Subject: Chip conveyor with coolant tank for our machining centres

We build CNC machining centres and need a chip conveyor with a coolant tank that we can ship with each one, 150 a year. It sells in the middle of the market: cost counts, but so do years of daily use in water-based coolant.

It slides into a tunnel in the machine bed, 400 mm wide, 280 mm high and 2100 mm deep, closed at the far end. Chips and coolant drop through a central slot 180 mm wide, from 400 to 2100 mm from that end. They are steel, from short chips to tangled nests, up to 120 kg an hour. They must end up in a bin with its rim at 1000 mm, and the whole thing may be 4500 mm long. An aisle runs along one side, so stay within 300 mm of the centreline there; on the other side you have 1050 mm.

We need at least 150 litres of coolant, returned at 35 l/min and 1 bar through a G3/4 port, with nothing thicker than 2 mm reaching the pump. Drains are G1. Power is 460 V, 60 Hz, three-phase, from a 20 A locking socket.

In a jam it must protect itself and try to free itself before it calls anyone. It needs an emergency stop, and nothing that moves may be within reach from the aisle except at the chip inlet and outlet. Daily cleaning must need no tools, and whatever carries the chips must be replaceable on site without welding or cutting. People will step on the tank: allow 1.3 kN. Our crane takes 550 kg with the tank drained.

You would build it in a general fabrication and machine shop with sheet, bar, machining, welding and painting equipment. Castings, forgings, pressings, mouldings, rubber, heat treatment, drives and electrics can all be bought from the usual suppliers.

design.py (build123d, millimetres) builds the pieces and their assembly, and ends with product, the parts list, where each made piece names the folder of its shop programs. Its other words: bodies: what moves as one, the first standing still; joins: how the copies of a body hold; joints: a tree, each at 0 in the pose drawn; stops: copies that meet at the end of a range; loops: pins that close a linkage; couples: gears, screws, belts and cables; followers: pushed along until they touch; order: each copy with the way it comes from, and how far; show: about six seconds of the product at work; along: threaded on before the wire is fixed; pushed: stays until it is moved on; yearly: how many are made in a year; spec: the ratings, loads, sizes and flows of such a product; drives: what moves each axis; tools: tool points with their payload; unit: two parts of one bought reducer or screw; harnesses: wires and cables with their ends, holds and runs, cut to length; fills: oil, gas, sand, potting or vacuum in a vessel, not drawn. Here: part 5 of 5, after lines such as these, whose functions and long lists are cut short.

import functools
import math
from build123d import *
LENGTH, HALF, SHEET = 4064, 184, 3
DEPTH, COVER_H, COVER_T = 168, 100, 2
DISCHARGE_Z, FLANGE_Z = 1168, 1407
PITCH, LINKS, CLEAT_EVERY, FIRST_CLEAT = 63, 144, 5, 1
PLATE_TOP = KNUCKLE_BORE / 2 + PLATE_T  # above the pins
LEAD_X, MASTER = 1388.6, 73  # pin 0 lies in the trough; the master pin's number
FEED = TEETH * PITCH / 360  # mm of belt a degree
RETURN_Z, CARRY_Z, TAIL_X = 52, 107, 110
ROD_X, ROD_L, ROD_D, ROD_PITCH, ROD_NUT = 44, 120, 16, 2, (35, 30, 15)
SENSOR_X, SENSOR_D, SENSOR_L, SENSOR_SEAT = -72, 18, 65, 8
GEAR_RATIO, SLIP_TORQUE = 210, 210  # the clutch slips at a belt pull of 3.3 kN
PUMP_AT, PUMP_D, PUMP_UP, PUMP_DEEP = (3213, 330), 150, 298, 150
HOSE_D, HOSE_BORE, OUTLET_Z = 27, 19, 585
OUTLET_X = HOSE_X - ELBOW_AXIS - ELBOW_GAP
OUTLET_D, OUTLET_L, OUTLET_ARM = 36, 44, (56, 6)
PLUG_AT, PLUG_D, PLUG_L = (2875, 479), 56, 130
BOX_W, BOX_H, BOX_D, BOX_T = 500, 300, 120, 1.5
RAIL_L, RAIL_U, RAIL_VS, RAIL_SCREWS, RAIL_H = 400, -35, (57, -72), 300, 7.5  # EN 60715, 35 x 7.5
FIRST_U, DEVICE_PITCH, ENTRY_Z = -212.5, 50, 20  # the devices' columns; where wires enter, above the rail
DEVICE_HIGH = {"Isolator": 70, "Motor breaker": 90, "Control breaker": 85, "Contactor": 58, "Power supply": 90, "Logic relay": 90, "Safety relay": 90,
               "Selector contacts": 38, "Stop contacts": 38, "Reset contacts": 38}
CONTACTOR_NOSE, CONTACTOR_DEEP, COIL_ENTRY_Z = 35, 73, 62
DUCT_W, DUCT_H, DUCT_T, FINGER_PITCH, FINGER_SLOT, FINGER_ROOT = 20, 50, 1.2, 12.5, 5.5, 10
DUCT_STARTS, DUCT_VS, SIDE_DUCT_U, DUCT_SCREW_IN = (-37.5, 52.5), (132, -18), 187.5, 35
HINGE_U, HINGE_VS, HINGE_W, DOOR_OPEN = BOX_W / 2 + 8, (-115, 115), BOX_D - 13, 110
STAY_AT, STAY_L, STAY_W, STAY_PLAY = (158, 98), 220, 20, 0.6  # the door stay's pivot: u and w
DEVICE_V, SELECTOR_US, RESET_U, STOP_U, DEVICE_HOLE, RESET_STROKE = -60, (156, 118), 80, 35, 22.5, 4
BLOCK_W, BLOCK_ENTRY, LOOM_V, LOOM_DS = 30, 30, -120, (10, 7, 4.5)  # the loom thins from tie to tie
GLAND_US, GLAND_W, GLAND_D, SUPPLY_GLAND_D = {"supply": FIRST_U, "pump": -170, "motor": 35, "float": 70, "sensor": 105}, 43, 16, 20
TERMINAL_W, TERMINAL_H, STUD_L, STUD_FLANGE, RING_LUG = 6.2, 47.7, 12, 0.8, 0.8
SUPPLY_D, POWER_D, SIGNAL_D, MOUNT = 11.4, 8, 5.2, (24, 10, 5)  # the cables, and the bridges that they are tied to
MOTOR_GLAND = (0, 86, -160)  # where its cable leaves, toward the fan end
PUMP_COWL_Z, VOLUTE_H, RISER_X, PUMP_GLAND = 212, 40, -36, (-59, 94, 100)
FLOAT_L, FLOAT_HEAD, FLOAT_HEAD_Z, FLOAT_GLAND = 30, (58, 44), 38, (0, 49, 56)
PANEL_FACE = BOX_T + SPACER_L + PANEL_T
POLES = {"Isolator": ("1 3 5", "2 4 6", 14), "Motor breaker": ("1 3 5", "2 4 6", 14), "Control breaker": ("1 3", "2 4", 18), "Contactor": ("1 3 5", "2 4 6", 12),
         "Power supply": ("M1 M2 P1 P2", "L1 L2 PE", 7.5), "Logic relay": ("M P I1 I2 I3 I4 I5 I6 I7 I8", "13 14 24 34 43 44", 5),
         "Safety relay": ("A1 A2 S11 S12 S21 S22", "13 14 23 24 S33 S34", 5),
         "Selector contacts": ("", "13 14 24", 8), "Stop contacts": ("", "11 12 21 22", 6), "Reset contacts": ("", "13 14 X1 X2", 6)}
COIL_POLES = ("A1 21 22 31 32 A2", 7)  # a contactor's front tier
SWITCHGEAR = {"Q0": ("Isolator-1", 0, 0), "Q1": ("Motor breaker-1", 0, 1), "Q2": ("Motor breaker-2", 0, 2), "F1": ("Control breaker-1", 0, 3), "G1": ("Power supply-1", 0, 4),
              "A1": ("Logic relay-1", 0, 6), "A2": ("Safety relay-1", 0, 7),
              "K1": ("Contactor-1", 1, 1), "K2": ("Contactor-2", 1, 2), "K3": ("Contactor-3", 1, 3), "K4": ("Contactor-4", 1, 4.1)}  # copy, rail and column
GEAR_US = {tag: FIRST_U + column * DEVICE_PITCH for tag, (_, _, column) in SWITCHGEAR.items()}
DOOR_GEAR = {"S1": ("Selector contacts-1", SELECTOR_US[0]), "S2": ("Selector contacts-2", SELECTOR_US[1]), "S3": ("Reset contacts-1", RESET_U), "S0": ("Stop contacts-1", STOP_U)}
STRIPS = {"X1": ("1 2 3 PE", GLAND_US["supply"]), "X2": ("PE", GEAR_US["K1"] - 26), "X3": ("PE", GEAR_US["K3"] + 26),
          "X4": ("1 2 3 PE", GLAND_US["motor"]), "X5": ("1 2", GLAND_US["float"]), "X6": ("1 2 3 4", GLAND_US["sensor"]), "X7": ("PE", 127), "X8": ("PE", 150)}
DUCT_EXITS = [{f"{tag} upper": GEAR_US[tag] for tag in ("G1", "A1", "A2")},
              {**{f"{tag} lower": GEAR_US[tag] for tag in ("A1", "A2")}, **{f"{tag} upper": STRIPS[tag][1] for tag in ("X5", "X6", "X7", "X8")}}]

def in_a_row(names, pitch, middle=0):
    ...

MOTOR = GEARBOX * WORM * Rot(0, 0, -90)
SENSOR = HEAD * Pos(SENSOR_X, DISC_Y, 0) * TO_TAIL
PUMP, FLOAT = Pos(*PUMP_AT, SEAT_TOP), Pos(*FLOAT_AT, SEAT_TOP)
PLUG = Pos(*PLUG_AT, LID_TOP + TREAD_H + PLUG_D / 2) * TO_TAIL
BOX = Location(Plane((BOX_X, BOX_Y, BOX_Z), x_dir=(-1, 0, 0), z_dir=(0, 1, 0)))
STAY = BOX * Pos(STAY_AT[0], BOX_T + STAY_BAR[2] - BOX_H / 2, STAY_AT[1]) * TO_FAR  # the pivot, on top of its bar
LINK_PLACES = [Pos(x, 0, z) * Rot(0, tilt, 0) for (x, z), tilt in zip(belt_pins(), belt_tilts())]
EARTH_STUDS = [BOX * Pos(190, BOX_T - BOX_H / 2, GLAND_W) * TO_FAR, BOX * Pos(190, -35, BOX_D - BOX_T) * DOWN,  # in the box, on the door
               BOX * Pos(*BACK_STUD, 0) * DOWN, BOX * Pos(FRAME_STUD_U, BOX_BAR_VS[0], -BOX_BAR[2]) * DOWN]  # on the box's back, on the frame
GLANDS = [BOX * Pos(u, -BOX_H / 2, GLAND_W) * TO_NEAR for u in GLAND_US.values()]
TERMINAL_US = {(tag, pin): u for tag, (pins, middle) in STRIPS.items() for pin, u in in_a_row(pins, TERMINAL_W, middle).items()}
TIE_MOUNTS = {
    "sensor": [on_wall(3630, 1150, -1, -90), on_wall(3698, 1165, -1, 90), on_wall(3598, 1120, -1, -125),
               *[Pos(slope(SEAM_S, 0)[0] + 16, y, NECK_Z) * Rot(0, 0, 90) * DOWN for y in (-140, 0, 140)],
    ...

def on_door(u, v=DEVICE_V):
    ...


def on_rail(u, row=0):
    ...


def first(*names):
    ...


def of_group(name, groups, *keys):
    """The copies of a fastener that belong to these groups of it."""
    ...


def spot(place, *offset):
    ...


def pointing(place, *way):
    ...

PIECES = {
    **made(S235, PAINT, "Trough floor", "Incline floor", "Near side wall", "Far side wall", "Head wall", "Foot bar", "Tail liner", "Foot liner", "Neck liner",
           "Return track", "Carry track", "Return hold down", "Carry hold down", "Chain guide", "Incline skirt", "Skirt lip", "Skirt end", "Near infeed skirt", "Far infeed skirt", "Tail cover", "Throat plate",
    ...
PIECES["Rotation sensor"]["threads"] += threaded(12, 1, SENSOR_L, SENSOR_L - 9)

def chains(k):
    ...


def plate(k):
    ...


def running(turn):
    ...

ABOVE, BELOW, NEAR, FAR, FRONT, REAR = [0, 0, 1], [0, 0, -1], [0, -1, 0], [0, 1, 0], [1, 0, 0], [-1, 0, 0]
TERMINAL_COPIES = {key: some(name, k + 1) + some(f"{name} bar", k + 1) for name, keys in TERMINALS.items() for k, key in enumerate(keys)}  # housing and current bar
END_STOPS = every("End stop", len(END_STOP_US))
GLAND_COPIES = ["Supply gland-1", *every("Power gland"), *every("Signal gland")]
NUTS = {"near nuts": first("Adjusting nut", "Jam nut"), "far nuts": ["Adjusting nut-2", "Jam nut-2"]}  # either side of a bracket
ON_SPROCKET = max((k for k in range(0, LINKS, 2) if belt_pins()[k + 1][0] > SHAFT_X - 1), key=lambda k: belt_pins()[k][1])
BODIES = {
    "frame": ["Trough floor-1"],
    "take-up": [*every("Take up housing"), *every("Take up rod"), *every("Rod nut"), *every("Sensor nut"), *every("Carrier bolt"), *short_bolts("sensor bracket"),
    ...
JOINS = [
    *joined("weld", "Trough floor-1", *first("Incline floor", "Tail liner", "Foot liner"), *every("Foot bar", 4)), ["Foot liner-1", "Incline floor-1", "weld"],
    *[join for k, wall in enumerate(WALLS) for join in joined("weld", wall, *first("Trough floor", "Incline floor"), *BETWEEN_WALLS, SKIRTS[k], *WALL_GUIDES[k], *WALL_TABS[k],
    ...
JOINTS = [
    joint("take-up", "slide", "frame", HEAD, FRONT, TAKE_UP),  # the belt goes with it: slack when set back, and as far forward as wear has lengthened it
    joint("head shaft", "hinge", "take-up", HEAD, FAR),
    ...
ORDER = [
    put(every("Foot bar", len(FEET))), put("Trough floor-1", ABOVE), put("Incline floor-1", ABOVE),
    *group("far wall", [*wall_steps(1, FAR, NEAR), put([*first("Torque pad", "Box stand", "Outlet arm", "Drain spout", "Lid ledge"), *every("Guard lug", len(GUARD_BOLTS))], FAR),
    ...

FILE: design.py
# Electrics
#   460 V, three-phase, 2 A, from a 20 A branch: supply plug, cord 4 x 4, strip X1, isolator Q0. All wires ahead of the breakers are 4 mm2.
#     Pump, 0.7 A: motor breaker Q1, contactor K1, pump cable.
#     Belt motor, 0.7 A: motor breaker Q2, contactors K2 and K3 (reverse, forward; each locks out the other's coil), safety contactor K4, strip X4, motor cable.
#     Earth: strip X1, the lower rail, and from it X2 (pump), X3 (power supply), X4 (belt motor), X7 (0 V) and X8 (the studs of box and door). A strap from the box's back bonds the frame.
#   24 V, 1.2 A: control breaker F1, power supply G1. It feeds logic relay A1 and safety relay A2.
#     Stop button S0 opens both channels of A2, which drops K4 by one contact, and by the other the feed of outputs 1 to 3 and so K1, K2 and K3.
#     Reset button S3 closes A2 again only if K2, K3 and K4 have all opened. Input 7 reads A2, and nothing restarts until the selectors have been off.
#     Belt selector S1 (forward, reverse): inputs 1 and 2. Pump selector S2 (on, with the belt): inputs 3 and 4.
#     Float switch: float cable, strip X5, input 5. Rotation sensor: sensor cable, strip X6, input 6.
#     In a jam the clutch slips and the pulses go missing, which stops the belt; a low float stops the pump. Either lights the lamp in S3 on output 4.
FERRULE, WIRE_W = 5, PANEL_FACE + RAIL_H + ENTRY_Z
FEEDER, MAINS, EARTH, PLUS, MINUS = "4 mm2 black 600 V flex", "1.5 mm2 black 600 V flex", "1.5 mm2 green-yellow 600 V flex", "0.5 mm2 blue flex", "0.5 mm2 white flex"
MAIN_EARTH = "4 mm2 green-yellow 600 V flex"  # as large as the feeder
LUG_WAYS = {"E1": FRONT, "E2": BELOW, "E3": REAR, "E4": BELOW}  # how the wire leaves each earth stud


def ferrules(copy, pins, side):
    middle = [sum(values) / len(pins) for values in zip(*pins.values())]
    return {"on": copy, "by": "ferrule", "at": middle, "out": [0, 0, side], "pins": pins}

def clamps(name):
    """A row of terminals as a harness's end, by its tag and "upper", "lower" or "coil"; or one of the earth studs E1 to E4."""
    tag, _, row = name.partition(" ")
    side = -1 if row == "lower" else 1
    if tag in LUG_WAYS:
        stud, out = EARTH_STUDS[int(tag[1]) - 1], LUG_WAYS[tag]
        return {"on": f"Earth stud-{tag[1]}", "by": "ring M6", "at": spot(stud, 0, 0, STUD_FLANGE), "out": out, "row": pointing(stud, 0, 0, 1)}
    if tag in STRIPS:
        pins = STRIPS[tag][0].split()
        return ferrules(TERMINAL_COPIES[tag, pins[0]][1], {pin: spot(on_rail(TERMINAL_US[tag, pin], 1), 0, side * TERMINAL_H / 2, ENTRY_Z) for pin in pins}, side)
    copy, where, *_ = {**SWITCHGEAR, **DOOR_GEAR}[tag]
    place, z = (on_door(where), -BOX_T - BLOCK_ENTRY) if tag in DOOR_GEAR else (on_rail(GEAR_US[tag], where), ENTRY_Z)
    if row == "coil":
        return ferrules(copy, {pin: spot(place, x, CONTACTOR_NOSE / 2, COIL_ENTRY_Z) for pin, x in in_a_row(*COIL_POLES).items()}, side)
    kind = copy.rpartition("-")[0]
    upper, lower, pitch = POLES[kind]
    return ferrules(copy, {pin: spot(place, x, side * DEVICE_HIGH[kind] / 2, z) for pin, x in in_a_row(upper if side > 0 else lower, pitch).items()}, side)


def row_of(stop):
    """The end that holds a terminal such as K1.A2."""
    tag, pin = stop.split(".")
    if tag in LUG_WAYS:
        return tag
    rows = ("lower",) if tag in DOOR_GEAR else ("upper", "lower", "coil")
    return next(name for row in rows if pin in clamps(name := f"{tag} {row}")["pins"])


def daisy(*nets):
    """Each net runs from terminal to terminal; where two wires meet they share a twin ferrule."""
    wires = []
    for net, size, amps, stops in nets:
        stops = [f"{row_of(stop)}.{stop.split('.')[1]}" for stop in stops.split()]
        wires += [[net, a, b, size, amps] for a, b in zip(stops, stops[1:])]
    return wires


def power_link(name, *nets):
    """Short dressed wires: straight between rows that face each other, in a bow between neighbours."""
    wires, runs = daisy(*nets), []
    hops = list(dict.fromkeys((a.split(".")[0], b.split(".")[0]) for _, a, b, _, _ in wires))
    ends = {end: clamps(end) for hop in hops for end in hop}
    for start, end in hops:
        (a, out), (b, back) = ((Vector(ends[k]["at"]) + Vector(ends[k]["out"]) * FERRULE, Vector(ends[k]["out"])) for k in (start, end))
        aside, rise = abs(a.X - b.X), abs(a.Z - b.Z)
        way = [round(math.pi * aside / 2 + rise / 4), list((a + b + out * (aside + rise)) / 2)] if out == back else [round((b - a).length + aside / 10 + 1)]
        runs.append({"via": [start, *way, end], "dressed": True})
    return {"name": name, "after": END_STOPS[0], "ends": ends, "holds": {}, "runs": runs, "wires": wires}


def tied(name, *diameters):
    places = TIE_MOUNTS.get(name, [])
    ties = zip(of_group("Tie mount", TIE_MOUNTS, name), places, diameters * len(places))
    return [{"tie": copy, "at": spot(place, 0, 0, MOUNT[2] + d / 2), "along": pointing(place, 1, 0, 0)} for copy, place, d in ties]


def field_cable(name, kind, d, cores, device, run):
    """From a device along its ties and through its gland to the terminals over that gland. cores: net, terminal, colour and amps."""
    gland, rows = list(GLAND_US).index(name), [(clamps(f"{tag} lower"), pin) for tag, pin in (core[1].split(".") for core in cores)]
    box = ferrules(rows[0][0]["on"], {pin: row["pins"][pin] for row, pin in rows}, -1)
    grip = {"by": GLAND_COPIES[gland], "at": spot(GLANDS[gland], 0, 0, 8), "along": ABOVE}
    return {"name": f"{name.capitalize()} cable", "after": "Supply plug-1", "ends": {name: device, "box": box},
            "holds": {"gland": grip, **{f"tie {k + 1}": tie for k, tie in enumerate(tied(name, d))}},
            "runs": [[name, *run, "gland", round(sum(math.dist(grip["at"], pin) for pin in box["pins"].values()) / len(cores) - FERRULE), "box"]],
            "cables": [{"kind": kind, "d": d, "from": name, "to": "box", "cores": [[net, str(k + 1), stop.split(".")[1], colour, amps] for k, (net, stop, colour, amps) in enumerate(cores)]}]}


def three_phase(nets, stops, amps, mm2=1.5, d=POWER_D):
    return f"4x{mm2} cable 600 V", d, list(zip([*nets.split(), "PE"], stops.split(), ("brown", "black", "grey", "green-yellow"), (amps, amps, amps, 0)))


CONTROL_WIRES = daisy(
    ("+24V", PLUS, 0.3, "X6.1 G1.P1 A1.P A1.43 A2.23 X5.1"), ("+24V", PLUS, 0.5, "G1.P2 A2.A1 A2.13"), ("+24V", PLUS, 0.02, "G1.P2 S1.13 S2.13"),
    ("0V", MINUS, 0.6, "X6.3 G1.M1 K4.A2 K3.A2 K2.A2 K1.A2"), ("0V", MINUS, 0.2, "G1.M2 A1.M A2.A2 S3.X2"), ("0V>PE", EARTH, 0, "G1.M2 X7.PE"), ("PE", EARTH, 0, "X8.PE E2.1"),
    ("TEST1", PLUS, 0.03, "A2.S11 S0.11"), ("STOP1", PLUS, 0.03, "S0.12 A2.S12"), ("TEST2", PLUS, 0.03, "A2.S21 S0.21"), ("STOP2", PLUS, 0.03, "S0.22 A2.S22"),
    ("START", PLUS, 0.03, "A2.S33 S3.13"), ("RESET", PLUS, 0.03, "S3.14 K2.31"), ("OPEN2", PLUS, 0.03, "K2.32 K3.31"), ("OPEN3", PLUS, 0.03, "K3.32 K4.31"), ("OPEN4", PLUS, 0.03, "K4.32 A2.S34"),
    ("ENABLE", PLUS, 0.4, "A2.14 A1.13 A1.I7"), ("COIL4", PLUS, 0.2, "A2.24 K4.A1"), ("FAULT", PLUS, 0.02, "A1.44 S3.X1"), ("COIL1", PLUS, 0.2, "A1.14 K1.A1"),
    ("REVERSE", PLUS, 0.2, "A1.24 K3.21"), ("COIL2", PLUS, 0.2, "K3.22 K2.A1"), ("FORWARD", PLUS, 0.2, "A1.34 K2.21"), ("COIL3", PLUS, 0.2, "K2.22 K3.A1"),
    ("IN1", PLUS, 0.01, "S1.14 A1.I1"), ("IN2", PLUS, 0.01, "S1.24 A1.I2"), ("IN3", PLUS, 0.01, "S2.14 A1.I3"), ("IN4", PLUS, 0.01, "S2.24 A1.I4"),
    ("LEVEL", PLUS, 0.01, "X5.2 A1.I5"), ("PULSE", PLUS, 0.01, "X6.4 A1.I6"))


def control_harness():
    """The 24 V trunk runs from the contactors' front tier through the lower, side and upper duct, down along the hinge and under the door's devices."""
    ends = {name: clamps(name) for wire in CONTROL_WIRES for name in (stop.split(".")[0] for stop in wire[1:3])}
    holds, runs = {f"tie {k + 1}": tie for k, tie in enumerate(tied("box", *LOOM_DS) + tied("door", *LOOM_DS))}, []
    tier, loom = PANEL_FACE + RAIL_H + COIL_ENTRY_Z, BOX_D - BOX_T - MOUNT[2] - LOOM_DS[1] / 2

    def breakout(name, u, v, w):
        holds[name] = {"at": spot(BOX, u, v, w), "along": REAR}
        return name

    def branch(end, u, v, w):
        name = breakout(f"at {end}", u, v, w)
        runs.append({"via": [name, round(math.dist(holds[name]["at"], ends[end]["at"]) - FERRULE + 1), end], "dressed": True})
        return name

    def trunk(names, **how):
        runs.append({"via": [names[0], *[item for a, b in zip(names, names[1:]) for item in (round(math.dist(holds[a]["at"], holds[b]["at"]) + 0.5, 1), b)]], **how})

    upper = [branch(f"{tag} upper", GEAR_US[tag], DUCT_VS[0], WIRE_W) for tag in ("A1", "A2")]
    lower = [branch(end, u, DUCT_VS[1], WIRE_W) for end, u in sorted(DUCT_EXITS[1].items(), key=lambda item: item[1])]
    coils = [branch(f"{tag} coil", GEAR_US[tag], DUCT_VS[1] - 7, tier) for tag in ("K1", "K2", "K3", "K4")]
    belt, pump, reset = (branch(f"{tag} lower", DOOR_GEAR[tag][1], LOOM_V, loom) for tag in ("S1", "S2", "S3"))
    trunk([*upper, breakout("top", SIDE_DUCT_U - DUCT_W, DUCT_VS[0], WIRE_W)], **{"in": "Upper duct-1"})
    trunk(lower, **{"in": "Lower duct-1"})
    trunk(coils, cover="ties")
    trunk([breakout("corner", 180, LOOM_V, loom), belt, "tie 3", pump, reset, "tie 4"], cover="ties")
    runs += [{"via": [upper[0], 124, spot(BOX, GEAR_US["G1"], DUCT_VS[0], WIRE_W), "G1 upper"], "in": "Upper duct-1", "dressed": True},
             {"via": [coils[-1], 98, spot(BOX, 24, DUCT_VS[1] - 4, tier - 3), spot(BOX, 49, DUCT_VS[1], WIRE_W + 6), lower[0]], "cover": "ties", "dressed": True},
             {"via": [lower[-1], 200, *[spot(BOX, SIDE_DUCT_U, v, WIRE_W) for v in DUCT_VS[::-1]], "top"], "in": "Side duct-1", "dressed": True},
             {"via": ["top", 118, spot(BOX, 215, DUCT_VS[0], WIRE_W + 8), "tie 1"], "dressed": True},
             {"via": ["tie 1", 205, spot(BOX, 225, 5, 50), "tie 2"], "cover": "spiral"},
             {"via": ["tie 2", 70, "corner"], "cover": "ties"}, {"via": ["tie 4", 53, "S0 lower"], "cover": "ties"}, ["corner", 80, "E2"]]
    for name, place in {**ends, **holds}.items():  # the panel is wired on the bench, the door's loom once the door hangs
        if name.split()[0] in ("tie", "E2", *DOOR_GEAR):
            place["after"] = "@panel" if name == "tie 1" else "@door"
    return {"name": "Control wiring", "after": END_STOPS[0], "ends": ends, "holds": holds, "runs": runs, "wires": CONTROL_WIRES}


HARNESSES = [
    field_cable("supply", *three_phase("L1 L2 L3", "X1.1 X1.2 X1.3 X1.PE", 2, 4, SUPPLY_D),
                {"on": "Supply plug-1", "by": "mould", "at": spot(PLUG, 0, 0, PLUG_L / 2), "out": REAR},
                [1820, [2700, 530, 202], [2700, 720, 199], [2850, 860, 198], [2990, 840, 198], [2950, 735, 198], [2850, 660, 198], [2880, 545, 200], [3060, 490, 225], [3215, 475, 400]]),
    power_link("Isolator feed", ("L1", FEEDER, 2, "X1.1 Q0.2"), ("L2", FEEDER, 2, "X1.2 Q0.4"), ("L3", FEEDER, 2, "X1.3 Q0.6")),
    power_link("Breaker feed", ("1L1", FEEDER, 2, "Q0.1 Q1.1 Q2.1 F1.1"), ("1L2", FEEDER, 2, "Q0.3 Q1.3 Q2.3 F1.3"), ("1L3", FEEDER, 2, "Q0.5 Q1.5 Q2.5")),
    power_link("Pump starter", ("2L1", MAINS, 0.7, "Q1.2 K1.1"), ("2L2", MAINS, 0.7, "Q1.4 K1.3"), ("2L3", MAINS, 0.7, "Q1.6 K1.5")),
    power_link("Belt starter", ("3L1", MAINS, 0.7, "Q2.2 K2.1 K3.1"), ("3L2", MAINS, 0.7, "Q2.4 K2.3 K3.3"), ("3L3", MAINS, 0.7, "Q2.6 K2.5 K3.5")),
    power_link("Reversing bridge", ("5L1", MAINS, 0.7, "K2.6 K3.2 K4.2"), ("5L2", MAINS, 0.7, "K2.4 K3.4 K4.4"), ("5L3", MAINS, 0.7, "K2.2 K3.6 K4.6")),
    power_link("Motor feed", ("U2", MAINS, 0.7, "K4.1 X4.1"), ("V2", MAINS, 0.7, "K4.3 X4.2"), ("W2", MAINS, 0.7, "K4.5 X4.3")),
    power_link("Control feed", ("4L1", MAINS, 0.2, "F1.2 G1.L1"), ("4L2", MAINS, 0.2, "F1.4 G1.L2"), ("PE", EARTH, 0, "X3.PE G1.PE")),
    {"name": "Box earth", "after": "@panel", "ends": {name: clamps(name) for name in ("X8 lower", "E1")}, "holds": {},
     "runs": [["X8 lower", 66, "E1"]], "wires": [["PE", "X8 lower.PE", "E1.1", MAIN_EARTH]]},
    {"name": "Frame earth", "after": "@box", "ends": {name: clamps(name) for name in ("E3", "E4")}, "holds": {},
     "runs": [["E3", 94, "E4"]], "wires": [["PE", "E3.1", "E4.1", MAIN_EARTH]]},
    field_cable("pump", *three_phase("U1 V1 W1", "K1.2 K1.4 K1.6 X2.PE", 0.7),
                {"on": "Pump housing-1", "by": "lead", "at": spot(PUMP, *PUMP_GLAND), "out": REAR},
                [510, [3110, 428, 325], [3130, 428, 420], [3185, 400, 525], [3212, 335, 600]]),
    field_cable("motor", *three_phase("U2 V2 W2", "X4.1 X4.2 X4.3 X4.PE", 0.7),
                {"on": "Motor housing-1", "by": "lead", "at": spot(MOTOR, *MOTOR_GLAND), "out": REAR},
                [390, [3420, 370, 1200], [3420, 290, 1130], [3470, 215, 1120], "tie 1", 131, "tie 2", 131, "tie 3", 131, "tie 4", 350, [3200, 215, 650], [3110, 275, 635], [3035, 308, 645]]),
    field_cable("float", "2x0.5 cable", SIGNAL_D, [("+24V", "X5.1", "brown", 0.01), ("LEVEL", "X5.2", "blue", 0.01)],
                {"on": "Float switch-1", "by": "lead", "at": spot(FLOAT, *FLOAT_GLAND), "out": FAR},
                [430, [3240, 135, 210], [3130, 170, 196], [3056, 188, 228], [3042, 192, 290], "tie 1", 131, "tie 2", 110, "tie 3", 295, [3105, 222, 620], [3000, 290, 635]]),
    field_cable("sensor", "4x0.34 cable", SIGNAL_D, [("+24V", "X6.1", "brown", 0.02), ("SPARE", "X6.2", "white", 0), ("0V", "X6.3", "blue", 0.02), ("PULSE", "X6.4", "black", 0.01)],
                {"on": "Rotation sensor-1", "drawn": "Sensor plug-1", "by": "M12 4", "at": spot(SENSOR, -26, 0, SENSOR_L + 12.5), "out": BELOW},
                [205, [3655, -225, 1215], "tie 1", 140, [3663, -192, 1103], "tie 2", 205, [3662, -188, 1222], [3618, -190, 1165], "tie 3", 115, [3555, -185, 1083],
                 "tie 4", 141, "tie 5", 141, "tie 6", 150, [3520, 192, 1075], "tie 7", 146, "tie 8", 146, "tie 9", 141, "tie 10", 86, "tie 11", 315, [3080, 212, 645], [2962, 288, 640]]),
    control_harness(),
]

SHOW_TURN, SHOW_STEP = 60, 4

product = {
    "name": "Hinged steel belt chip conveyor with coolant tank",
    "yearly": 150,
    "pieces": PIECES,
    "bodies": BODIES,
    "joins": JOINS,
    "joints": JOINTS,
    "loops": [{"between": [f"link {MASTER - 1}", f"link {MASTER}"], "at": spot(LINK_PLACES[MASTER]), "axis": FAR},
              {"between": ["door", "door stay"], "at": spot(STAY, -STAY_L, 0, 0), "axis": ABOVE, "type": "slot", "along": REAR}],
    "stops": [{"joint": "door", "at": DOOR_OPEN, "between": ["Stay rail-1", "Stay bush-2"]}],
    "couples": [
        {"follows": "motor", "drive": "head shaft", "ratio": GEAR_RATIO, "between": first("Gearbox worm", "Gearbox wheel"), "unit": True},
        {"follows": "belt", "drive": "head shaft", "ratio": FEED, "between": [chains(ON_SPROCKET)[0], "Sprocket-1"]},  # the mean feed, of both sprockets; within a tooth it varies by 14%
        *[{"follows": "take-up", "drive": "near nuts", "ratio": ROD_PITCH / 360, "between": ["Take up rod-1", copy]} for copy in NUTS["near nuts"]],
        *[{"follows": "far nuts", "drive": "take-up", "ratio": 360 / ROD_PITCH, "between": [copy, "Take up rod-2"]} for copy in NUTS["far nuts"]],  # each nut is turned by itself with a spanner, both sides alike, and the pairs are then jammed on their brackets
    ],
    "followers": [{"joint": "isolator", "between": first("Isolator shaft", "Main switch knob"), "pushed": True}],
    "drives": [
        {"joint": "head shaft", "by": first("Motor housing", "Motor shaft"), "rated": 177, "peak": SLIP_TORQUE, "speed": 48.5},  # 1.4 N m x 210 x 0.6
        {"joint": "pump", "by": first("Pump housing", "Pump rotor"), "rated": 0.7, "peak": 1.5, "speed": 20400},
    ],
    "tools": [{"on": plate(0), "at": [LEAD_X + PITCH / 2, 0, CARRY_Z + PLATE_TOP], "payload_kg": 25}],  # the chips lie along the whole upper run
    "fills": [{"in": "Tank floor-1", "of": "water", "litres": 90}, {"in": "Trough floor-1", "of": "water", "litres": 80}],  # rust-inhibiting emulsion, at one level in both
    "harnesses": HARNESSES,
    "order": ORDER,
    "show": [{"move": {"lock": 90, "main switch": 90}, "seconds": 0.6}, {"move": {"reset button": RESET_STROKE}, "seconds": 0.2},
             {"move": {"reset button": 0, "belt selector": 45, "pump selector": 45}, "seconds": 0.4},
             *[{"move": running(turn), "seconds": 0.165, "steady": True} for turn in range(SHOW_STEP, SHOW_TURN + 1, SHOW_STEP)]],
    "spec": {
        "size": [LENGTH, None, FLANGE_Z + COVER_H],
        "grams": 580000,
        "volts": 460, "watts": 530,
        "mates": [["Outlet socket-1", "G3/4 port"], ["Drain socket-1", "G1 port"], ["Drain socket-2", "G1 port"]],
        "work": [{"drive": "head shaft", "by": "motor", "out": "belt", "travel": CLEAT_EVERY * PITCH, "newtons": 2000, "rated": 177000}],
        "loads": [{"joint": "head shaft", "newton_metres": 177}],
        "flows": [{"of": "water", "bar": 1, "in": spot(PUMP, 12, 0, 4 - PUMP_DEEP), "out": [OUTLET_X - OUTLET_L + 4, PUMP_AT[1], OUTLET_Z], "bore": 15}],
    },
}
